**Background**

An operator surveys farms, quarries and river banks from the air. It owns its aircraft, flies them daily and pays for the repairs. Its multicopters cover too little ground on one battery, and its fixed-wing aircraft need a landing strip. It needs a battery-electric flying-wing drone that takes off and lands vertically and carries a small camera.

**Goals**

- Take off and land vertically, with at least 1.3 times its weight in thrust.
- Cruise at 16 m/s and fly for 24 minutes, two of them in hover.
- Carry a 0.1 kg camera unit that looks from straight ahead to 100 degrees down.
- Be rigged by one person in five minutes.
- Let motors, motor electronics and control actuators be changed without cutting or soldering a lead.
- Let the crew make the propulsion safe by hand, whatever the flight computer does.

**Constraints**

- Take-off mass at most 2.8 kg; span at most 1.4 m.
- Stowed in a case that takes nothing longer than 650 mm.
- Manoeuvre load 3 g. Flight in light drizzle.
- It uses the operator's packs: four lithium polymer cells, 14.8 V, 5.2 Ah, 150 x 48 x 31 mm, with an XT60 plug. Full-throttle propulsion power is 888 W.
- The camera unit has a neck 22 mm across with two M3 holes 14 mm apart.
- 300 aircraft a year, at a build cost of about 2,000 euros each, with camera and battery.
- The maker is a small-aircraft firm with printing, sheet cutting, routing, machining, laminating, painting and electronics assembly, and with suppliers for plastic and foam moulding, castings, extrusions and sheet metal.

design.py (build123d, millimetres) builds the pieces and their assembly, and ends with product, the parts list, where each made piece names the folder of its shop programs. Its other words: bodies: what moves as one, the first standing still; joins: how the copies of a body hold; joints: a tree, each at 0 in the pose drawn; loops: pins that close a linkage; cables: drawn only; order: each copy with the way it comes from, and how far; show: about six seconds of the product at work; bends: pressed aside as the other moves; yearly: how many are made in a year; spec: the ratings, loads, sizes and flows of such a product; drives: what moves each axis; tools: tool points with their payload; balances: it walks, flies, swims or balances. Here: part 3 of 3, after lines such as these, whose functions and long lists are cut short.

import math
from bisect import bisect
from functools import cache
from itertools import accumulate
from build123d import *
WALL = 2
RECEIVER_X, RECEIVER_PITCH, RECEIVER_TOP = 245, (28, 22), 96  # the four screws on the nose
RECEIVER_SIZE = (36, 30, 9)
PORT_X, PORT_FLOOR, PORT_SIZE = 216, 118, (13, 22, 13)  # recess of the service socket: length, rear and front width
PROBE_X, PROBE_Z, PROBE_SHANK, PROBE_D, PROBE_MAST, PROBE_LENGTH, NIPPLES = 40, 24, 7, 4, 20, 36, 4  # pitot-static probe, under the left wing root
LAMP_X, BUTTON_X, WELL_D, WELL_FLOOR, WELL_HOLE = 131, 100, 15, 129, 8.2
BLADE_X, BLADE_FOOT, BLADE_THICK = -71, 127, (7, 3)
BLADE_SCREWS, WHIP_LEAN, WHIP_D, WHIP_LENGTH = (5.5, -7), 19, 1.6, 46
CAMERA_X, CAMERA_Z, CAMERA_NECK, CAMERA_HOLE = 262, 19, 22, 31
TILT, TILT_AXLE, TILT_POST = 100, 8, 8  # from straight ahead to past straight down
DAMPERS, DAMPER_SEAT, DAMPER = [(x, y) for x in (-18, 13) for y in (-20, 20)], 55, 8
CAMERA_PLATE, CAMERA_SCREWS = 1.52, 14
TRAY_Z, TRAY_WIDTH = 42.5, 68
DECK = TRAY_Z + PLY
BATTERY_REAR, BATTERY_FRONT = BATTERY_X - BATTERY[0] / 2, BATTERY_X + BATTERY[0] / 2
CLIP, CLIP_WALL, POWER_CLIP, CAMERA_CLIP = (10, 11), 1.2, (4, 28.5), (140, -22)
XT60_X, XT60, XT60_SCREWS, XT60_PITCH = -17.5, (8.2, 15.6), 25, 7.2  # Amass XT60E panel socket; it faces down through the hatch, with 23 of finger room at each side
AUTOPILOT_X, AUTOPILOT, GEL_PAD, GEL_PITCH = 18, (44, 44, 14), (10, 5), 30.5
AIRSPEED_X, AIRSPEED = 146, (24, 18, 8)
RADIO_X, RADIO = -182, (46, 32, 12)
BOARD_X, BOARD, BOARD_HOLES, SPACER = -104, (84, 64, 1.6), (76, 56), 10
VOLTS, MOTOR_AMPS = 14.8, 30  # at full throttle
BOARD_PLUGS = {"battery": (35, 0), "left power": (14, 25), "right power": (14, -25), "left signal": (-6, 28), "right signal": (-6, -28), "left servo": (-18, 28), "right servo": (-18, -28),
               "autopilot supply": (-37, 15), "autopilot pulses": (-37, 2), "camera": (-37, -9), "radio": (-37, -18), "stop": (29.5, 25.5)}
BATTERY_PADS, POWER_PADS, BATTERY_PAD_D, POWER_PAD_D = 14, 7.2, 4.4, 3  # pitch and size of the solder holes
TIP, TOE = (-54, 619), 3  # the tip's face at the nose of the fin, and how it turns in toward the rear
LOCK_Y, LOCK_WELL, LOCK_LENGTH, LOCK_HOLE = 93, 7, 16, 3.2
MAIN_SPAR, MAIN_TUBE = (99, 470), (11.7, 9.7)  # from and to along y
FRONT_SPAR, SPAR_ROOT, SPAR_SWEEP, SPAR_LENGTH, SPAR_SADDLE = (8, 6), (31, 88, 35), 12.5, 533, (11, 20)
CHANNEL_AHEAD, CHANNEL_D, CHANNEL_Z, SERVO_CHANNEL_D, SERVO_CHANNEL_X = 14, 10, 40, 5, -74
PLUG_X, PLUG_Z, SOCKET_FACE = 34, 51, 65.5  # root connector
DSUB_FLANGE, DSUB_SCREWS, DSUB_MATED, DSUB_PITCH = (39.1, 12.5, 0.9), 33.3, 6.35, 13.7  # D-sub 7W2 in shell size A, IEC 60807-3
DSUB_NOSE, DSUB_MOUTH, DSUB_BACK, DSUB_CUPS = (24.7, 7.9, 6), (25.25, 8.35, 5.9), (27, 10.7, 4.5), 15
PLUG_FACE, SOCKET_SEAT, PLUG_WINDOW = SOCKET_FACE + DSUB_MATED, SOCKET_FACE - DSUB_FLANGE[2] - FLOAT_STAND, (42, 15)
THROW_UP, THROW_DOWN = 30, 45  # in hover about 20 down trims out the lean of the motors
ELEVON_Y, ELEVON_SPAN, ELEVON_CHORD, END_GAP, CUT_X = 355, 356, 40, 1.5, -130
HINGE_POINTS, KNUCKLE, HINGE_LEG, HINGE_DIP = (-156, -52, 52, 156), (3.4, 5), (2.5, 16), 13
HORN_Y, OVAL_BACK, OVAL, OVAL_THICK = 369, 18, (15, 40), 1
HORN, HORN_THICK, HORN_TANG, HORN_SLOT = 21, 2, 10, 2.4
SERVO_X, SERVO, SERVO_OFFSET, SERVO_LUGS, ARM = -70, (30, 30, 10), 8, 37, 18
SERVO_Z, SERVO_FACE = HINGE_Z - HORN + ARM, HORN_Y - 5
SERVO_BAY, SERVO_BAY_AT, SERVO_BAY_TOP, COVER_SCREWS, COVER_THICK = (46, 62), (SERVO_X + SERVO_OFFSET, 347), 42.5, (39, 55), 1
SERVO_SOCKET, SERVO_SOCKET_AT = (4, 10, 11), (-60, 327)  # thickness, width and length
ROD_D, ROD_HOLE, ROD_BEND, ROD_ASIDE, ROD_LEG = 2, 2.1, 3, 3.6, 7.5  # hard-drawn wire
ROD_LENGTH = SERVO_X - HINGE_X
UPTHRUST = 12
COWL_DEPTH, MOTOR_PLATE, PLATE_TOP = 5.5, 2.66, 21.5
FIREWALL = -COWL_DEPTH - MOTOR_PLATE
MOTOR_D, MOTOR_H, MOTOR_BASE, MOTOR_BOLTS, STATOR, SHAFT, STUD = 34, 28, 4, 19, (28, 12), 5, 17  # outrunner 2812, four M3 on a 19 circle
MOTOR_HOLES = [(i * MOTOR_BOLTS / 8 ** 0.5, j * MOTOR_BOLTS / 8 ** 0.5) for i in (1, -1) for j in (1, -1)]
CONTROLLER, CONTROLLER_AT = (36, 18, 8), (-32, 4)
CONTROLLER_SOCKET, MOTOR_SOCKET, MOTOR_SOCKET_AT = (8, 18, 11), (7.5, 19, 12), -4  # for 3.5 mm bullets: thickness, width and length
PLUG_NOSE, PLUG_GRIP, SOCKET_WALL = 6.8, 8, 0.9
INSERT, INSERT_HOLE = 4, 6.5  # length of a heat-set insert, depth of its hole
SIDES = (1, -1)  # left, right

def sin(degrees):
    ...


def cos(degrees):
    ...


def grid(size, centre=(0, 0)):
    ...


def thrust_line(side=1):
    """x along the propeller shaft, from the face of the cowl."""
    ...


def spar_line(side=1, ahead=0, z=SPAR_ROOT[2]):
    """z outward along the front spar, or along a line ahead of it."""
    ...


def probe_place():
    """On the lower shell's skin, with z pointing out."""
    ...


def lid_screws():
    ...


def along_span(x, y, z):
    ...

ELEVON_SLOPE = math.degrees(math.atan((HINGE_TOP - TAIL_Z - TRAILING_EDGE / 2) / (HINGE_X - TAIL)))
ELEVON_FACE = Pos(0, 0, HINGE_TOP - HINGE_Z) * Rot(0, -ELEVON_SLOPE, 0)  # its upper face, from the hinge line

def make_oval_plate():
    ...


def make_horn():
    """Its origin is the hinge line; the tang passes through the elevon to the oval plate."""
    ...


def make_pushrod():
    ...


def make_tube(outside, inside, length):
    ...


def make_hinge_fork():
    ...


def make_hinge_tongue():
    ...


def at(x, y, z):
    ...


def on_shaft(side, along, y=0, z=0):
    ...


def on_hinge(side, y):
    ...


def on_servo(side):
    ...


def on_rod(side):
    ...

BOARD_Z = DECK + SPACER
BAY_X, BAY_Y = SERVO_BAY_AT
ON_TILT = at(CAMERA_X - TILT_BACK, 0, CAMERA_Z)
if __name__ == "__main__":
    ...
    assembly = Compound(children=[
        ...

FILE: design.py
        *[on_hinge(s, ELEVON_Y + y) * make_hinge_fork() for s in SIDES for y in HINGE_POINTS],  # Hinge fork
        *[on_hinge(s, ELEVON_Y + y) * make_hinge_tongue() for s in SIDES for y in HINGE_POINTS],  # Hinge tongue
        *[on_hinge(s, HORN_Y) * ELEVON_FACE * Pos(-OVAL_BACK, 0, -OVAL_THICK) * make_oval_plate() for s in SIDES],  # Oval plate
        *[on_hinge(s, HORN_Y) * Rot(90, 0, 0) * make_horn() for s in SIDES],  # Horn
        *[on_rod(s) * make_pushrod() for s in SIDES],  # Pushrod
        *[on_rod(s) * along_span(x, ROD_ASIDE + HORN_THICK / 2 + 0.1, 0) * make_tube(5, ROD_D - 0.08, 1) for s in SIDES for x in (0, -ROD_LENGTH)],  # Rod clip
    ])


# ---------------------------------------------------------------- product

def point(place):
    return [round(v, 3) for v in place.position]


def shaft_axis(way=1):
    return [way * cos(UPTHRUST), 0, way * sin(UPTHRUST)]


def copies(name, count, side=None):
    """The names of all copies, or of the count of them that belong to one wing."""
    first = count if side == -1 else 0
    return [f"{name}-{first + k + 1}" for k in range(count)]


def one(name, side):
    return copies(name, 1, side)[0]


HAND = {1: "left", -1: "right"}


def own(name, side):
    return f"{HAND[side].title()} {name}-1"


def made(name, material, finish):
    return {name: {"folder": name.lower().replace(" ", "_"), "material": material, "finish": finish}}


def bought(name, what, material, finish, grams, **more):
    return {name: {"bought": what, "material": material, "finish": finish, "grams": grams, **more}}


def carbon_tube(name, size, length):
    grams = round(math.pi / 4 * (size[0] ** 2 - size[1] ** 2) * length * 1.55e-3, 1)
    return bought(name, f"roll-wrapped carbon tube {size[0]} x {size[1]}, {length} long", "carbon fibre", "#1c1c1c plastic", grams)


def thread(male, d, pitch, start, end, places=((0, 0),)):
    return [{"male": male, "d": d, "pitch": pitch, "from": [x, y, start], "to": [x, y, end]} for x, y in places]


GREY, DARK, BLACK = "#b6b6b6 paint", "#2e2e2e paint", "#1e1e1e plastic"
MOTOR = "brushless outrunner motor 2812, 1100 KV, 14.8 V 35 A, shaft 5"
SERVO_UNIT = "digital wing servo 30 x 30 x 10, metal gears, 6 V 1.2 A, 0.55 N m"
HINGE_UNIT = "pinned hinge point 2.5 mm, nylon with steel pin"
GIMBAL = "brushless gimbal motor for tilt, with its camera module, driver and angle sensor, 9 V 4 W"
ROOT_SOCKET = "D-sub 7W2 connector socket, 2 x 40 A and 5 x 5 A, with float bushes"

pieces = {
    **made("Lower shell", "ABS", GREY), **made("Upper shell", "ABS", GREY),
    **made("Belly hatch", "ABS", GREY), **made("Lid lug", "PA12", "grey plastic"), **made("Battery stop", "plywood", "plywood"),
    **made("Tail fairing", "PA12", "#4a4a4a paint"), **made("Tail drum", "PA12", BLACK), **made("Dorsal blade", "PA12", BLACK),
    **made("Front frame", "plywood", "plywood"), **made("Middle frame", "plywood", "plywood"), **made("Rear frame", "plywood", "plywood"),
    **made("Battery tray", "plywood", "plywood"), **made("Avionics tray", "plywood", "plywood"),
    **made("Camera plate", "aluminium 5052-H32", "aluminium"), **made("Power board", "FR4", "green"),
    **made("Front joiner", "aluminium 7075-T6", "aluminium"), **made("Rear joiner", "aluminium 7075-T6", "aluminium"),
    **made("Front dowel", "aluminium 7075-T6", "aluminium"), **made("Rear dowel", "aluminium 7075-T6", "aluminium"),
    **made("Front sleeve", "PA12", "grey plastic"), **made("Rear sleeve", "PA12", "grey plastic"), **made("Chin skid", "PA12", "#b6b6b6 plastic"),
    **made("Left wing", "foam", GREY), **made("Right wing", "foam", GREY),
    **made("Wing skin", "plywood", GREY),
    **made("Left root rib", "PA12", "grey plastic"), **made("Right root rib", "PA12", "grey plastic"), **made("Tip rib", "PA12", "#c8c8c8 plastic"),
    **made("Fin", "plywood", DARK),
    **made("Left nacelle", "PA12", GREY), **made("Right nacelle", "PA12", GREY),
    **made("Motor plate", "aluminium 6061-T6", "black anodised"), **made("Motor cowl", "PA12", "#2a2a2a plastic"),
    **made("Servo frame", "PA12", "grey plastic"), **made("Servo cover", "ABS", "#b6b6b6 plastic"),
    **made("Left elevon", "foam", GREY), **made("Right elevon", "foam", GREY),
    **made("Upper elevon skin", "plywood", GREY), **made("Lower elevon skin", "plywood", GREY),
    **made("Oval plate", "ABS", "#444444 plastic"), **made("Horn", "ABS", "#444444 plastic"), **made("Pushrod", "stainless steel 304", "stainless steel"),
    **bought("Motor base", MOTOR, "aluminium 7075", "black anodised", 9, threads=thread(False, 3, 0.5, 0, MOTOR_BASE, MOTOR_HOLES)),
    **bought("Motor windings", MOTOR, "copper on silicon steel", "copper", 36),
    **bought("Motor bearing", MOTOR, "bearing steel", "steel", 1.3),
    **bought("Motor bell", MOTOR, "aluminium and steel", "black anodised", 32, threads=thread(True, SHAFT, 0.8, MOTOR_H, MOTOR_H + STUD)),
    **bought("Left propeller", "propeller 10 x 6 CW, carbon-filled nylon", "PA6-GF30", BLACK, 10),
    **bought("Right propeller", "propeller 10 x 6 CCW, carbon-filled nylon", "PA6-GF30", BLACK, 10),
    **bought("Lead grommet", "split oval cable grommet for a 10 x 5.5 hole", "rubber EPDM", "black rubber", 0.2),
    **bought("Speed controller", "brushless speed controller 40 A, 14.8 V, with keyed 3.5 mm bullet connectors", "FR4 in heat-shrink", BLACK, 18),
    **bought("Controller socket", "keyed connector socket, 2 x 3.5 mm bullets 40 A and 2 signal contacts", "PA6", "#e8c020 plastic", 3),
    **bought("Motor plug", "keyed connector plug, 3 x 3.5 mm bullets 40 A", "PA6", "#e8c020 plastic", 3),
    **bought("Servo case", SERVO_UNIT, "aluminium", "black anodised", 21), **bought("Servo output", SERVO_UNIT, "steel", "steel", 1.4),
    **bought("Servo arm", SERVO_UNIT, "PA6-GF30", BLACK, 0.6),
    **bought("Hinge fork", HINGE_UNIT, "PA6", "#b6b6b6 plastic", 0.15), **bought("Hinge tongue", HINGE_UNIT, "PA6", "#b6b6b6 plastic", 0.1),
    **bought("Rod clip", "push-on retaining clip for 2 mm rod", "spring steel", "blackened steel", 0.1),
    **bought("Gap seal", "polyester sealing strip for control surfaces, 12 x 0.1, with a self-adhesive band of 5 along one edge", "PET", "#b6b6b6 plastic", 0.7, flexible=True),
    **carbon_tube("Main spar", MAIN_TUBE, MAIN_SPAR[1] - MAIN_SPAR[0]), **carbon_tube("Front spar", FRONT_SPAR, SPAR_LENGTH),
    **bought("Joiner pin", "slotted spring pin ISO 8752 2 x 16, heavy duty, 2.82 kN", "spring steel", "oiled spring steel", 0.24, flexible=True),
    **bought("Power socket", ROOT_SOCKET, "steel", "nickel", 9), **bought("Float bush", ROOT_SOCKET, "brass", "nickel", 0.7),
    **bought("Power plug", "D-sub 7W2 connector plug, 2 x 40 A and 5 x 5 A", "steel", "nickel", 8),
    **bought("Servo socket", "keyed servo connector socket, 3 x 3 A", "PA6", BLACK, 0.5), **bought("Servo plug", "keyed servo connector plug, 3 x 3 A", "PA6", BLACK, 0.4),
    **bought("Battery pad", "self-adhesive foam pad 30 x 7, 8 thick before it is squeezed", "foam", "black rubber", 0.2),
    **bought("Battery", "lithium polymer battery pack 4S 14.8 V 5.2 Ah 25C, with 80 A protection board and thermistor", "lithium polymer", "#2b4a8a plastic", 470),
    **bought("Battery plug", "XT60 battery plug, 60 A", "PA6", "#e8c020 plastic", 3.5), **bought("Battery socket", "XT60 panel socket, 60 A", "PA6", "#e8c020 plastic", 5),
    **bought("Battery strap", "hook-and-loop battery strap 16 x 200", "fabric", "black fabric", 3),
    **bought("Cable clip", "self-adhesive cable clip for bundles to 8 mm", "PA6", BLACK, 0.5),
    **bought("Autopilot", "autopilot module with gyros, accelerometers and barometer, 5 V 2 W", "PC-ABS", BLACK, 26),
    **bought("Autopilot damper", "self-adhesive damping foam pad 10 x 10 x 5", "foam", "#e07020 plastic", 0.2),
    **bought("Satellite receiver", "GNSS receiver module with compass, 5 V 0.3 W", "PC-ABS", BLACK, 14, threads=thread(False, 2, 0.4, 0, -5, grid(RECEIVER_PITCH))),
    **bought("Radio", "radio link module for control, telemetry and video, 9 V 4 W", "aluminium", "black anodised", 24),
    **bought("Antenna", "whip antenna 2.4 GHz on a coaxial lead", "copper", "copper", 1),
    **bought("Airspeed sensor", "differential pressure sensor module, 5 V 0.05 W", "PC-ABS", BLACK, 4),
    **bought("Air port", "pitot-static probe 4 mm, with flange and two hose nipples", "aluminium", "aluminium", 2.5),
    **bought("Service socket", "sealed USB-C panel socket on a lead", "PA6", "#8c8c8c plastic", 1.5),
    **bought("Arming button", "panel push button 8 mm, latching, 0.5 A", "aluminium", "aluminium", 2, threads=thread(True, 8, 0.75, 0, -9)),
    **bought("Status lamp", "panel signal lamp 8 mm, LED with resistor, 5 V 0.1 W", "aluminium", "aluminium", 2, threads=thread(True, 8, 0.75, 0, -9)),
    **bought("Camera", GIMBAL, "aluminium", BLACK, 35),
    **bought("Camera mount", GIMBAL, "aluminium", BLACK, 30, threads=thread(False, 3, 0.5, 0, -6, [(0, s * CAMERA_SCREWS / 2) for s in SIDES])),
    **bought("Camera damper", "rubber buffer mount 8 x 8 M3, stud and tapped hole", "rubber NR", "black rubber", 1.2,
             threads=thread(True, 3, 0.5, 0, -INSERT) + thread(False, 3, 0.5, DAMPER, DAMPER - 5.5)),
    **bought("Board spacer", "hexagon standoff M3 x 10, female-female, aluminium", "aluminium", "aluminium", 0.5, threads=thread(False, 3, 0.5, 0, SPACER)),
    **{name: {"bought": "INSERT M3x4"} for name in ("Hatch insert", "Drum insert", "Damper insert", "Fin insert", "Lid insert")},
    **{name: {"bought": "ISO7380 M3x6"} for name in ("Hatch screw", "Damper screw", "Camera screw", "Board screw", "Motor screw", "Lid screw")},
    **{name: {"bought": "ISO7380 M3x8", "finish": "stainless steel"} for name in ("Drum screw", "Fin screw", "Spacer screw")},
    **{name: {"bought": "TAPPING 2.2x6.5"} for name in ("Servo screw", "Cover screw")},
    **{name: {"bought": "TAPPING 2.2x9.5"} for name in ("Blade screw", "Fairing screw", "Skid screw", "Plug screw")}, "Bush screw": {"bought": "TAPPING 2.2x13"},
    "Socket screw": {"bought": "ISO4762 M2.5x8"}, "Socket nut": {"bought": "ISO4032 M2.5"},
    "Fin washer": {"bought": "ISO7089 M3", "finish": "blackened steel"}, "Nacelle insert": {"bought": "INSERT M2.5x4"}, "Panel nut": {"bought": "ISO4035 M8x0.75"},
    "Cowl screw": {"bought": "ISO4762 M2.5x10", "finish": "blackened steel"}, "Receiver screw": {"bought": "ISO4762 M2x6", "finish": "blackened steel"},
    "Lock screw": {"bought": f"ISO4762 M3x{LOCK_LENGTH}", "finish": "blackened steel"},
    "Propeller washer": {"bought": "ISO7089 M5", "finish": "blackened steel"}, "Propeller nut": {"bought": "ISO7040 M5", "finish": "blackened steel"},
}


def joined(how, first, *others):
    return [[other, first, how] for other in others]

# The jig-drilled holes of the lower shell set the joiners, and the sleeves on them, while the glue cures; the root ribs are reamed in a jig of the same pitch.
# Each dowel is bonded with a waxed screw through it, which lines it up with its hole.
# Each machine screw and nut, but those of the hatch, wing locks and propellers, goes in with a thread locker that is safe on ABS
joins = [
    *joined("glue", "Lower shell-1", "Front frame-1", "Middle frame-1", "Rear frame-1", "Front sleeve-1", "Rear sleeve-1", "Air port-1", *copies("Lid lug", 4)),
    *joined("glue", "Front joiner-1", "Front sleeve-1", *copies("Front dowel", 2)), *joined("glue", "Rear joiner-1", "Rear sleeve-1", *copies("Rear dowel", 2)),
    *joined("press", "Front joiner-1", "Joiner pin-1"), *joined("press", "Rear joiner-1", "Joiner pin-2"),
    # "press" on an insert: it is knurled, and melted into its hole
    *([insert, lug, "press"] for insert, lug in zip(copies("Lid insert", 4), copies("Lid lug", 4))),
    *joined("press", "Lower shell-1", *copies("Hatch insert", 2), *copies("Damper insert", 4)), *joined("press", "Tail drum-1", *copies("Drum insert", 3)),
    *joined("glue", "Battery tray-1", "Front frame-1", "Middle frame-1", *copies("Battery stop", 2)), *joined("glue", "Avionics tray-1", "Middle frame-1", "Rear frame-1"),
    *joined("glue", "Upper shell-1", "Service socket-1"), *joined("glue", "Dorsal blade-1", "Antenna-1"),
    # "glue" on a module, pad or clip: it is stuck on with tape, and peels off to be changed
    *joined("glue", "Battery tray-1", "Airspeed sensor-1", *copies("Autopilot damper", 4), *copies("Cable clip", 3)),
    *joined("glue", "Avionics tray-1", "Radio-1"), *joined("glue", "Battery stop-1", "Battery pad-1"), *joined("glue", "Autopilot-1", *copies("Autopilot damper", 4)),
    *joined("press", "Battery socket-1", "Battery plug-1"),  # its sprung contacts hold it, and a hand pulls it
    *joined("tie", "Battery-1", *copies("Battery strap", 2)), *joined("tie", "Battery tray-1", *copies("Battery strap", 2)),  # hook-and-loop, opened for each charge
]
# Each propeller gives 18.6 N for 0.25 N m at 12,500 rpm (thrust coefficient 0.084), at which its controller is governed: 30 A at 13.2 V. The two lift 1.5 times the weight.
THRUST, TOP_SPEED, SERVO_STALL = 18.6, 12500, 0.55  # newtons; revolutions a minute; newton metres
bodies, loops = {"airframe": [], "camera": ["Camera-1"]}, []
joints = [{"name": "camera tilt", "type": "hinge", "on": "airframe", "moves": "camera", "at": point(ON_TILT), "axis": [0, 1, 0], "range": [0, TILT]}]
drives = [{"joint": "camera tilt", "by": ["Camera mount-1", "Camera-1"], "rated": 0.015, "peak": 0.03, "speed": 120}]
for s, hand in HAND.items():
    skins = [one("Upper elevon skin", s), one("Lower elevon skin", s)]
    joins += [
        *joined("glue", own("wing", s), own("root rib", s), own("nacelle", s), *copies("Hinge fork", 4, s),
                *(one(name, s) for name in ("Main spar", "Front spar", "Tip rib", "Servo frame", "Wing skin", "Servo socket", "Gap seal"))),
        *joined("glue", one("Front spar", s), own("nacelle", s), own("root rib", s), one("Tip rib", s)), *joined("glue", one("Main spar", s), own("root rib", s)),
        *joined("glue", one("Wing skin", s), own("root rib", s), own("nacelle", s), one("Main spar", s), one("Tip rib", s)),  # the skin is the shear web that brings the thrust to both joiners
        *joined("glue", own("nacelle", s), one("Controller socket", s)),
        # the sprung contacts of these plugs hold them, and a hand pulls them
        *joined("press", one("Speed controller", s), one("Controller socket", s), one("Motor plug", s)), *joined("press", one("Servo socket", s), one("Servo plug", s)),
        *joined("press", one("Tip rib", s), *copies("Fin insert", 2, s)),
        *joined("press", own("nacelle", s), *copies("Nacelle insert", 4, s)),
        *joined("press", one("Pushrod", s), *copies("Rod clip", 2, s)),  # the clip's teeth bite into the wire
        *joined("glue", own("elevon", s), one("Oval plate", s), one("Horn", s), *skins, *copies("Hinge tongue", 4, s)),
        *joined("glue", one("Oval plate", s), one("Horn", s), skins[0]), *joined("glue", one("Horn", s), skins[1]),
        *joined("press", one("Motor plate", s), one("Lead grommet", s)),
    ]
    bodies |= {
        f"{hand} rotor": [one("Motor bell", s), own("propeller", s), one("Propeller washer", s), one("Propeller nut", s)],
        f"{hand} elevon": [own("elevon", s), *skins, one("Oval plate", s), one("Horn", s), *copies("Hinge tongue", 4, s)],
        f"{hand} pushrod": [one("Pushrod", s), *copies("Rod clip", 2, s)],
        f"{hand} servo arm": [one("Servo output", s), one("Servo arm", s)],
    }
    joints += [
        {"name": f"{hand} propeller", "type": "hinge", "on": "airframe", "moves": f"{hand} rotor", "at": point(on_shaft(s, 0)), "axis": shaft_axis()},
        {"name": f"{hand} elevon", "type": "hinge", "on": "airframe", "moves": f"{hand} elevon", "at": point(on_hinge(s, ELEVON_Y)), "axis": [0, 1, 0], "range": [-THROW_DOWN, THROW_UP]},
        {"name": f"{hand} servo", "type": "hinge", "on": "airframe", "moves": f"{hand} servo arm", "at": point(on_servo(s)), "axis": [0, 1, 0]},
        {"name": f"{hand} rod", "type": "hinge", "on": f"{hand} elevon", "moves": f"{hand} pushrod", "at": point(on_hinge(s, HORN_Y) * Pos(0, 0, -HORN)), "axis": [0, 1, 0]},
    ]
    loops += [{"between": [f"{hand} pushrod", f"{hand} servo arm"], "at": point(at(SERVO_X, s * HORN_Y, SERVO_Z - ARM)), "axis": [0, 1, 0]}]
    drives += [
        {"joint": f"{hand} propeller", "by": [one("Motor windings", s), one("Motor bell", s)], "rated": 0.2, "peak": 0.3, "speed": TOP_SPEED * 6},
        {"joint": f"{hand} elevon", "by": [one("Servo case", s), one("Servo output", s)], "rated": round(0.18 * HORN / ARM, 2), "peak": round(SERVO_STALL * HORN / ARM, 2), "speed": round(545 * ARM / HORN)},
    ]

UP, DOWN, AHEAD, BEHIND = [0, 0, 1], [0, 0, -1], [1, 0, 0], [-1, 0, 0]


def put(names, way=None, travel=40):
    step = {"put": [names] if isinstance(names, str) else names}
    return {**step, "from": way, "travel": travel} if way else step


def group(name, *steps):
    return {"group": name, "steps": list(steps)}


def wing_steps(s):
    """Builds one wing aside."""
    hand, out, inboard, front = HAND[s], [0, s, 0], [0, -s, 0], shaft_axis()
    tip = [-sin(TOE), s * cos(TOE), 0]
    hinges = [put(pair, [cos(HINGE_DIP), 0, sin(HINGE_DIP)], 20) for pair in map(list, zip(copies("Hinge tongue", 4, s), copies("Hinge fork", 4, s)))]
    face = [-sin(ELEVON_SLOPE), 0, cos(ELEVON_SLOPE)]
    return [
        group(f"{hand} root rib", put(own("root rib", s)), put(one("Power plug", s), inboard, 20), put(copies("Plug screw", 2, s), inboard, 15)),
        group(f"{hand} tip rib", put(one("Tip rib", s)), put(copies("Fin insert", 2, s), tip, 10)),
        group(f"{hand} nacelle", put(own("nacelle", s)), put(copies("Nacelle insert", 4, s), front, 10), put(one("Controller socket", s), front, 60)),
        group(f"{hand} controller", put(one("Speed controller", s)), put(one("Motor plug", s), shaft_axis(-1), 8)),
        group(f"{hand} motor", put(one("Motor plate", s)), put([one("Motor base", s), one("Motor windings", s), one("Motor bell", s), *copies("Motor bearing", 2, s)], front, 20),
              put([*copies("Motor screw", 4, s), one("Lead grommet", s)], shaft_axis(-1), 10)),
        group(f"{hand} elevon", put(own("elevon", s)), put(one("Upper elevon skin", s), face, 10), put(one("Lower elevon skin", s), DOWN, 10),
              put(one("Oval plate", s), face, 10), put(one("Horn", s), [-v for v in face], 20), *hinges),
        group(f"{hand} wing", put(own("wing", s)), put(f"@{hand} root rib", DOWN, 50), put(f"@{hand} tip rib", DOWN, 20), put(f"@{hand} nacelle", AHEAD, 100),
              put([one("Main spar", s), one("Front spar", s)], DOWN, 40), put([one("Servo frame", s), one("Servo socket", s)], DOWN, 20), put(one("Wing skin", s), DOWN, 30),
              put(f"@{hand} controller", front, 55), put(f"@{hand} motor", front, 30), put(one("Motor cowl", s), front, 80), put(copies("Cowl screw", 4, s), front, 50),
              put([one("Servo case", s), one("Servo output", s), one("Servo arm", s)], DOWN, 30), put(copies("Servo screw", 2, s), DOWN, 20),
              {"put": [one("Servo plug", s)], "path": [[PLUG_NOSE + 0.2, 0, 0], [0, 0, -20]]},
              put(one("Servo cover", s), DOWN, 20), put(copies("Cover screw", 4, s), DOWN, 20), put(f"@{hand} elevon", [-cos(HINGE_DIP), 0, sin(HINGE_DIP)], 50),
              put(one("Gap seal", s), UP, 10), put(one("Pushrod", s), inboard, 15), put(copies("Rod clip", 2, s), out, 10), put(one("Fin", s), tip, 20), put(copies("Fin washer", 2, s), tip, 10), put(copies("Fin screw", 2, s), tip, 15)),
    ]


order = [
    group("tail", put("Tail drum-1"), put(copies("Drum insert", 3), AHEAD, 10), put("Rear frame-1", AHEAD, 10), put(copies("Drum screw", 3), AHEAD, 15)),
    group("battery tray", put("Battery tray-1"), put(copies("Battery stop", 2), DOWN, 10), put("Battery pad-1", DOWN, 10), put(copies("Cable clip", 3), UP, 10),
          put("Battery socket-1", DOWN, 20), put(copies("Socket screw", 2), DOWN, 15), put(copies("Socket nut", 2), UP, 10)),
    *(group(f"{end.lower()} joiner", put(f"{end} joiner-1"), *(put(one(f"{end} dowel", s), [0, s, 0], 65) for s in SIDES)) for end in ("Front", "Rear")),
    group("lugs", put(copies("Lid lug", 4)), *(put(insert, list(Plane(place).z_dir), 8) for insert, place in zip(copies("Lid insert", 4), lid_screws()))),
    group("cradle", put("Middle frame-1"), put("@battery tray", AHEAD, 10), put("Front frame-1", AHEAD, 10),
          put("Avionics tray-1", BEHIND, 10), put("@tail", BEHIND, 10), put(copies("Board spacer", 4), UP, 20), put(copies("Spacer screw", 4), DOWN, 15),
          put("Power board-1", UP, 90), put(copies("Board screw", 4), UP, 15), put([*copies("Autopilot damper", 4), "Airspeed sensor-1", "Radio-1"], UP, 90), put("Autopilot-1", UP, 90)),
    group("blade", put("Dorsal blade-1"), put("Antenna-1", [sin(WHIP_LEAN), 0, -cos(WHIP_LEAN)], 50)),
    group("upper shell", put("Upper shell-1"), put("@blade", UP, 10), put(copies("Blade screw", 2), DOWN, 70), put(["Arming button-1", "Status lamp-1"], UP, 25), put("Service socket-1", DOWN, 60),
          put(copies("Panel nut", 2), DOWN, 70), put("Satellite receiver-1", DOWN, 40), put(copies("Receiver screw", 4), UP, 35)),
    *wing_steps(1), *wing_steps(-1),
    put("Lower shell-1"), put(copies("Hatch insert", 2), DOWN, 10), put(copies("Damper insert", 4), UP, 20),
    put(["Tail fairing-1", "Chin skid-1"], DOWN, 30), put([*copies("Fairing screw", 2), *copies("Skid screw", 2)], DOWN, 30), put("Air port-1", list(Plane(probe_place()).z_dir), 15),
    put("Rear sleeve-1", UP, 50), put("@rear joiner", [0, 1, 0], 230), put("Joiner pin-2", AHEAD, 20), put("@cradle", UP, 90), put("@lugs", UP, 20),
    put("Front sleeve-1", UP, 40), put("@front joiner", [0, 1, 0], 190), put("Joiner pin-1", AHEAD, 20),
    *(step for s in SIDES for step in (put([one("Power socket", s), *copies("Float bush", 2, s)], [0, s, 0], 25), put(copies("Bush screw", 2, s), [0, s, 0], 20))),
    put(copies("Camera damper", 4), UP, 20), put("Camera plate-1", UP, 20), put(copies("Damper screw", 4), UP, 15), put(["Camera mount-1", "Camera-1"], DOWN, 70), put(copies("Camera screw", 2), UP, 15),
    put("@upper shell", UP, 90), *(put(screw, list(Plane(place).z_dir), 12) for screw, place in zip(copies("Lid screw", 4), lid_screws())),
    *(put(f"@{HAND[s]} wing", [0, s, 0], 200) for s in SIDES), put(copies("Lock screw", 4), UP, 60),
    put([own("propeller", s) for s in SIDES], shaft_axis(), 25), put(copies("Propeller washer", 2), shaft_axis(), 15), put(copies("Propeller nut", 2), shaft_axis(), 15),
    put("Battery-1", DOWN, 50), {"put": copies("Battery strap", 2), "in_place": "threaded"}, put("Battery plug-1", DOWN, 50),
    put("Belly hatch-1", DOWN, 20), put(copies("Hatch screw", 2), DOWN, 15),
]

# Supply rails and what they feed, all of it
#   14.8 V, 62 A peak: battery with its 80 A protection, XT60 plug and socket, 12 AWG pair, shunt on the power board. The plug goes in last and comes out first, and isolates everything.
#   14.8 V, 30 A peak a side: switching transistor on the power board, 14 AWG pair, root connector, 14 AWG pair, socket in the nacelle, 40 A speed controller, plug, three phase leads, motor.
#   The three converters lie behind one 5 A fuse.
#   6 V, 3 A: converter on the power board, three-core lead, root connector, three-core lead, socket and plug in the servo bay, servo (1.2 A stalled).
#   5 V, 3 A: converter on the power board, six-core lead with the current and voltage readings, autopilot; from there one lead each
#             to the satellite receiver, airspeed sensor, status lamp and service socket, and data leads to the radio and the gimbal's driver.
#   9 V, 1 A: converter on the power board, one pair each to the camera with its tilt motor and the radio; video runs from the camera to the radio.
#   Pulses: autopilot, five-core lead, power board, then a twisted pair to each speed controller and the third core of each servo lead.
#   Stop: the latching arming button holds the gates of both switching transistors. Pressed out, it takes the supply from both speed controllers, whatever the autopilot does;
#         it stays out while the pack is changed. The radio's stop command ends their pulses. The motors have no brakes or encoders.
#   Plugs on the power board, each of which fits only its own kind: JST XH 2 for 9 V, PH 2 for the throttles, PH 3 for the servos, GH 2 for the arming button, GH 5 and GH 6 for the autopilot.
#   Air: one hose for the total and one for the static pressure, from the probe to the two sides of the airspeed sensor.
RED, BLUE, YELLOW, WHITE, NEUTRAL = "red rubber", "blue rubber", "yellow rubber", "white rubber", "black rubber"
BOARD_TOP, PLUG_HIGH = BOARD_Z + BOARD[2], 5
ARMING_PITCH, ARMING_HIGH = 1.25, 4  # JST GH, for leads to 1 across
AUTOPILOT_Z, AUTOPILOT_FRONT, AUTOPILOT_REAR = DECK + GEL_PAD[1] + AUTOPILOT[2] / 2, AUTOPILOT_X + AUTOPILOT[0] / 2, AUTOPILOT_X - AUTOPILOT[0] / 2
RADIO_TOP = DECK + RADIO[2]


def lead(d, finish, *stops, side=1):
    """A cable through stops (x, y, z, direction) of the left side, or through their mirror images."""
    return {"d": d, "finish": finish, "through": [["airframe", point(at(x, side * y, z)), [way[0], side * way[1], way[2]]] for x, y, z, way in stops]}


def on_board(plug, way, x=0, y=0, high=PLUG_HIGH):
    return BOARD_X + BOARD_PLUGS[plug][0] + x, BOARD_PLUGS[plug][1] + y, BOARD_TOP + high, way


def in_clip(clip, aside, high):
    return [(clip[0] + end * CLIP[0] / 2, clip[1] + aside, DECK + high, AHEAD) for end in (-1, 1)]


def stop(place, way):
    return *place.position, way


OUT, IN = [0, 1, 0], [0, -1, 0]
SWEPT = [-sin(SPAR_SWEEP), cos(SPAR_SWEEP), 0]
SOCKET_CUPS, PLUG_CUPS = SOCKET_FACE - DSUB_CUPS, PLUG_FACE + DSUB_CUPS
XT60_TOP, XT60_BOTTOM = TRAY_Z + 9, TRAY_Z - 18
PROBE_IN = list(-Plane(probe_place()).z_dir)


def in_nacelle(along, y, z, way):
    place = Plane(thrust_line())
    return *place.from_local_coords((along, y, z)), list(place.from_local_coords(tuple(way)) - place.origin)


cables = [
    # The pack's leads are long enough to be held aside while the plug is gripped
    *(lead(4, colour, (BATTERY_REAR, 14 - 2.5 * (1 - k), 32, BEHIND), (x + 1, 31, 36, [-0.2, 1, 0]), (x, 43, 25, DOWN), (x, 30, 13, IN), (x, 12, 12.5, IN), (x, 0, XT60_BOTTOM, UP))
      for colour, k in ((RED, 1), (NEUTRAL, -1)) for x in [XT60_X + k * XT60_PITCH / 2]),
    *(lead(4, colour, (XT60_X + k * XT60_PITCH / 2, 0, XT60_TOP, UP), (-43, 4 * k, 78 + 2 * k, BEHIND), on_board("battery", DOWN, y=k * BATTERY_PADS / 2, high=0)) for colour, k in ((RED, 1), (NEUTRAL, -1))),
    lead(3, WHITE, on_board("autopilot supply", UP), (-120, 12, 92, AHEAD), (-70, 10, 94, AHEAD), (AUTOPILOT_REAR + 5, 8, AUTOPILOT_Z + AUTOPILOT[2] / 2, DOWN)),
    lead(2.6, WHITE, on_board("autopilot pulses", UP), (-120, 2, 92, AHEAD), (-70, 2, 94, AHEAD), (AUTOPILOT_REAR + 5, 0, AUTOPILOT_Z + AUTOPILOT[2] / 2, DOWN)),
    lead(2, RED, on_board("radio", UP), (-154, -14, 76, BEHIND), (RADIO_X + 16, -10, RADIO_TOP, DOWN)),
    lead(2, RED, on_board("camera", UP), (-120, -10, 96, AHEAD), (-36, -18, 96, AHEAD), (68, -20, 70, AHEAD), *in_clip(CAMERA_CLIP, 1.2, 5), (182, -16, 58, AHEAD), (215, -10, 56, AHEAD), (238, -4, 52, AHEAD), (CAMERA_X - CAMERA_NECK / 2, -2, 52, AHEAD)),
    lead(1.8, YELLOW, (RADIO_X + 6, -10, RADIO_TOP, UP), (-140, -14, 100, AHEAD), (-36, -21, 99, AHEAD), (68, -23, 72, AHEAD), *in_clip(CAMERA_CLIP, -1.2, 7), (182, -18, 61, AHEAD), (215, -8, 60, AHEAD), (238, 1, 55, AHEAD), (CAMERA_X - CAMERA_NECK / 2, 2, 55, AHEAD)),
    lead(1.6, WHITE, (AUTOPILOT_FRONT, -18, AUTOPILOT_Z + 3, AHEAD), (68, -16, 68, AHEAD), *in_clip(CAMERA_CLIP, -1.2, 3.5), (182, -13, 58, AHEAD), (215, -6, 52, AHEAD), (238, 0, 48, AHEAD), (CAMERA_X - CAMERA_NECK / 2, 0, 48, AHEAD)),
    lead(2.2, WHITE, (RADIO_X + 16, 8, RADIO_TOP, UP), (-135, -3, 98, AHEAD), (-70, -6, 98, AHEAD), (AUTOPILOT_REAR + 5, -8, AUTOPILOT_Z + AUTOPILOT[2] / 2, DOWN)),
    # The leads of the upper shell have slack to lift it 50 mm and pull their plugs
    lead(1.4, NEUTRAL, (RADIO_X - 12, 0, RADIO_TOP, UP), (-180, 22, 98, [1, 1, 0.5]), (-140, 30, 104, AHEAD), (-90, 4, 106, [1, -0.4, 0]),
         (BLADE_X + 0.7, 0, BLADE_FOOT - 4, [-0.15, 0, 1]), (BLADE_X - sin(WHIP_LEAN), 0, BLADE_FOOT + cos(WHIP_LEAN), [-sin(WHIP_LEAN), 0, cos(WHIP_LEAN)])),
    lead(2.8, NEUTRAL, (AUTOPILOT_FRONT, 14, AUTOPILOT_Z + 3, AHEAD), (68, 20, 70, AHEAD), (130, 38, 58, AHEAD), (190, 14, 72, [1, -0.3, 0.5]), (RECEIVER_X - RECEIVER_SIZE[0] / 2, 9, RECEIVER_TOP - 5, AHEAD)),
    lead(2, WHITE, (AUTOPILOT_FRONT, -12, AUTOPILOT_Z + 3, AHEAD), (68, -10, 67, AHEAD), (112, -6, 54, AHEAD), (AIRSPEED_X - AIRSPEED[0] / 2, -3, DECK + 4, AHEAD)),
    lead(2.6, NEUTRAL, (AUTOPILOT_FRONT, -5, AUTOPILOT_Z + 3, AHEAD), (68, -5, 69, AHEAD), (130, -14, 66, AHEAD), (195, -8, 72, [1, 0.2, 0.5]), (PORT_X, 0, PORT_FLOOR - WALL - 8, UP)),
    *(lead(1, colour, on_board("stop", UP, x=y, high=ARMING_HIGH), (-60, 18 + y, 86, AHEAD), (40, 12 + y, 76, AHEAD), (118, y - 4, 80, [1, 0, 1]), (112, y - 2, 98, [-1, 0, 0.6]), (BUTTON_X, y, WELL_FLOOR - 14, UP))
      for colour, y in ((BLUE, ARMING_PITCH / 2), (NEUTRAL, -ARMING_PITCH / 2))),
    *(lead(1.2, colour, (AUTOPILOT_FRONT, y + 5, AUTOPILOT_Z + 3, AHEAD), (68, y + 6, 70, AHEAD), (148, y + 6, 78, [1, 0, 1]), (142, y + 3, 97, [-1, 0, 0.6]), (LAMP_X, y, WELL_FLOOR - 14, UP)) for colour, y in ((RED, 0.7), (NEUTRAL, -0.7))),
    *(lead(3, "clear", stop(probe_place() * Pos(k * NIPPLES / 2, 0, -9), PROBE_IN), (PROBE_X + 20, 38 - 2 * k, 36 - k, AHEAD), (90, 42 - 2 * k, 38, [1, 0, 0.3]), (124, 32 - 2 * k, 62, [1, -0.6, 0.6]),
           (AIRSPEED_X - 4, 14 + 2 * k, 72, [0.4, -1, 0]), (AIRSPEED_X + 4 * k, 0, DECK + AIRSPEED[2], DOWN)) for k in SIDES),
]
SOCKET_ALONG, SOCKET_SIDE = CONTROLLER_AT[0] - CONTROLLER[0] / 2 - CONTROLLER_SOCKET[2] / 2, -CONTROLLER_SOCKET[1] / 2
PHASE_ALONG, PHASE_Z = CONTROLLER_AT[0] + MOTOR_SOCKET_AT - PLUG_GRIP, CONTROLLER_AT[1] + CONTROLLER[2] + MOTOR_SOCKET[0] / 2
SERVO_LEAD_Z = SERVO_BAY_TOP - SERVO_SOCKET[0] / 2
for s in SIDES:
    for colour, k in ((RED, 1), (NEUTRAL, -1)):
        x = PLUG_X + k * DSUB_PITCH / 2
        cables += [
            lead(3.2, colour, on_board("left power", UP, x=k * POWER_PADS / 2, high=0), (-68 + 3.6 * k, 29 - 1.7 * k, 78, AHEAD), (-36, 36 - 2 * k, 70, [1, 0, -0.4]), *in_clip(POWER_CLIP, -1.9 * k, 3.5),
                 (x, SOCKET_CUPS, PLUG_Z, OUT), side=s),
            lead(3.2, colour, (x, PLUG_CUPS, PLUG_Z, OUT), (x, LOCK_Y, PLUG_Z - 1, [-0.1 * k, 1, -0.3]), *(stop(spar_line(1, CHANNEL_AHEAD + 1.9 * k, CHANNEL_Z - 1) * Pos(0, 0, along), SWEPT) for along in (30, 120, 221)),
                 in_nacelle(SOCKET_ALONG + 1.9 * k, SOCKET_SIDE, CONTROLLER_AT[1] + 2, OUT), side=s),
        ]
    cables += [
        lead(1.6, WHITE, on_board("left signal", UP), (-85, 38, 80, AHEAD), (-36, 43, 74, AHEAD), *in_clip(POWER_CLIP, -2.2, 7.5), (PLUG_X, SOCKET_CUPS - 4, PLUG_Z + 1.4, OUT), (PLUG_X, SOCKET_CUPS + 4, PLUG_Z + 1.4, OUT), side=s),
        lead(1.6, WHITE, (PLUG_X, PLUG_CUPS - 4, PLUG_Z + 1.4, OUT), (PLUG_X, LOCK_Y, PLUG_Z + 1.4, OUT), *(stop(spar_line(1, CHANNEL_AHEAD, CHANNEL_Z + 2.6) * Pos(0, 0, along), SWEPT) for along in (30, 120, 226)),
             in_nacelle(SOCKET_ALONG, SOCKET_SIDE, CONTROLLER_AT[1] + 5, OUT), side=s),
        # The phase leads are about 75 long: the motor hangs aside on them while the controller is pushed home or drawn
        *(lead(2, colour, in_nacelle(PHASE_ALONG, 5.5 * k, PHASE_Z, BEHIND), in_nacelle(PHASE_ALONG - 9, 7 + 3.5 * k, PHASE_Z + 1 - 2 * k, OUT), in_nacelle(PHASE_ALONG, 14.5 + 2 * k, PHASE_Z + 1 - 2 * k, AHEAD),
               in_nacelle(-28, 14 + 2 * k, PHASE_Z, AHEAD), in_nacelle(FIREWALL - 1.5, 2.2 * k, 12.9, AHEAD), in_nacelle(MOTOR_BASE + 0.4 - COWL_DEPTH, 2.2 * k, 12.4, AHEAD), side=s)
          for colour, k in ((RED, -1), (YELLOW, 0), (BLUE, 1))),
    ]
    for colour, k in ((YELLOW, -1), (RED, 0), (NEUTRAL, 1)):
        x, y, z, channel = PLUG_X + 2.2 * k, SERVO_SOCKET_AT[1] - 2.5 * k, PLUG_Z - 1.4, SERVO_CHANNEL_X + 1.2 * k
        cables += [
            lead(1.1, colour, on_board("left servo", UP, x=2 * k), (-100, 42 + 1.2 * k, 76, AHEAD), (-36, 46 + 1.2 * k, 70, AHEAD), *in_clip(POWER_CLIP, 1.5 - 1.2 * k, 7.5),
                 (x, SOCKET_CUPS - 3, z, OUT), (x, SOCKET_CUPS + 4, z, OUT), side=s),
            lead(1.1, colour, (x, PLUG_CUPS - 4, z, OUT), (x, LOCK_Y + 2, z - 1, OUT), (18, 107 + 1.2 * k, 46, BEHIND), (-60, 110 + 1.2 * k, 37, BEHIND), (channel, 124, SERVO_Z - 1, OUT),
                 (channel, BAY_Y - SERVO_BAY[1] / 2, SERVO_Z - 1, OUT), (SERVO_SOCKET_AT[0] - SERVO_SOCKET[2], y, SERVO_LEAD_Z, AHEAD), side=s),
            lead(1.1, colour, (SERVO_SOCKET_AT[0] + PLUG_GRIP, y, SERVO_LEAD_Z, AHEAD), (SERVO_SOCKET_AT[0] + PLUG_GRIP + 4, y, SERVO_LEAD_Z - 4, DOWN), (SERVO_SOCKET_AT[0], y, SERVO_LEAD_Z - 8, BEHIND),
                 (BAY_X - 4 - 2.5 * k, SERVO_FACE - SERVO[1], SERVO_Z - 2, OUT), side=s),
        ]


def flying(turns, left, right, tilt, seconds):
    """Both propellers run on while the elevons go to these angles, trailing edge up, and the camera tilts down."""
    return {"move": {"left propeller": -360 * turns, "right propeller": 360 * turns, "left elevon": left, "right elevon": right, "camera tilt": tilt}, "seconds": seconds, "steady": True}


product = {
    "name": "Twin-motor flying-wing VTOL drone",
    "yearly": 300,
    "pieces": pieces,
    "bodies": bodies,
    "joins": joins,
    "joints": joints,
    "loops": loops,
    "drives": drives,
    "tools": [{"on": "Camera-1", "at": point(at(CAMERA_X, 0, CAMERA_Z)), "payload_kg": 0.1}],
    "cables": cables,
    "order": order,
    "bends": [[one("Gap seal", s), one("Upper elevon skin", s)] for s in SIDES],
    "show": [flying(2, 0, 0, 0, 1), flying(5, THROW_UP, THROW_UP, 45, 1), flying(9, -THROW_DOWN, -THROW_DOWN, TILT, 1.3),
             flying(12, THROW_UP, -THROW_UP, TILT, 1), flying(15, -THROW_UP, THROW_UP, 45, 1), flying(17, 0, 0, 0, 0.7)],
    "balances": True,
    "spec": {
        "grams": 2200,
        "size": [None, 1250, None], "volts": VOLTS, "watts": round(2 * VOLTS * MOTOR_AMPS),
        "run_hours": 0.4,  # 62 Wh used: two minutes of hover at 520 W, then cruise at 120 W
        "loads": [{"on": one("Motor base", s), "newtons": THRUST, "way": shaft_axis()} for s in SIDES],
    },
}
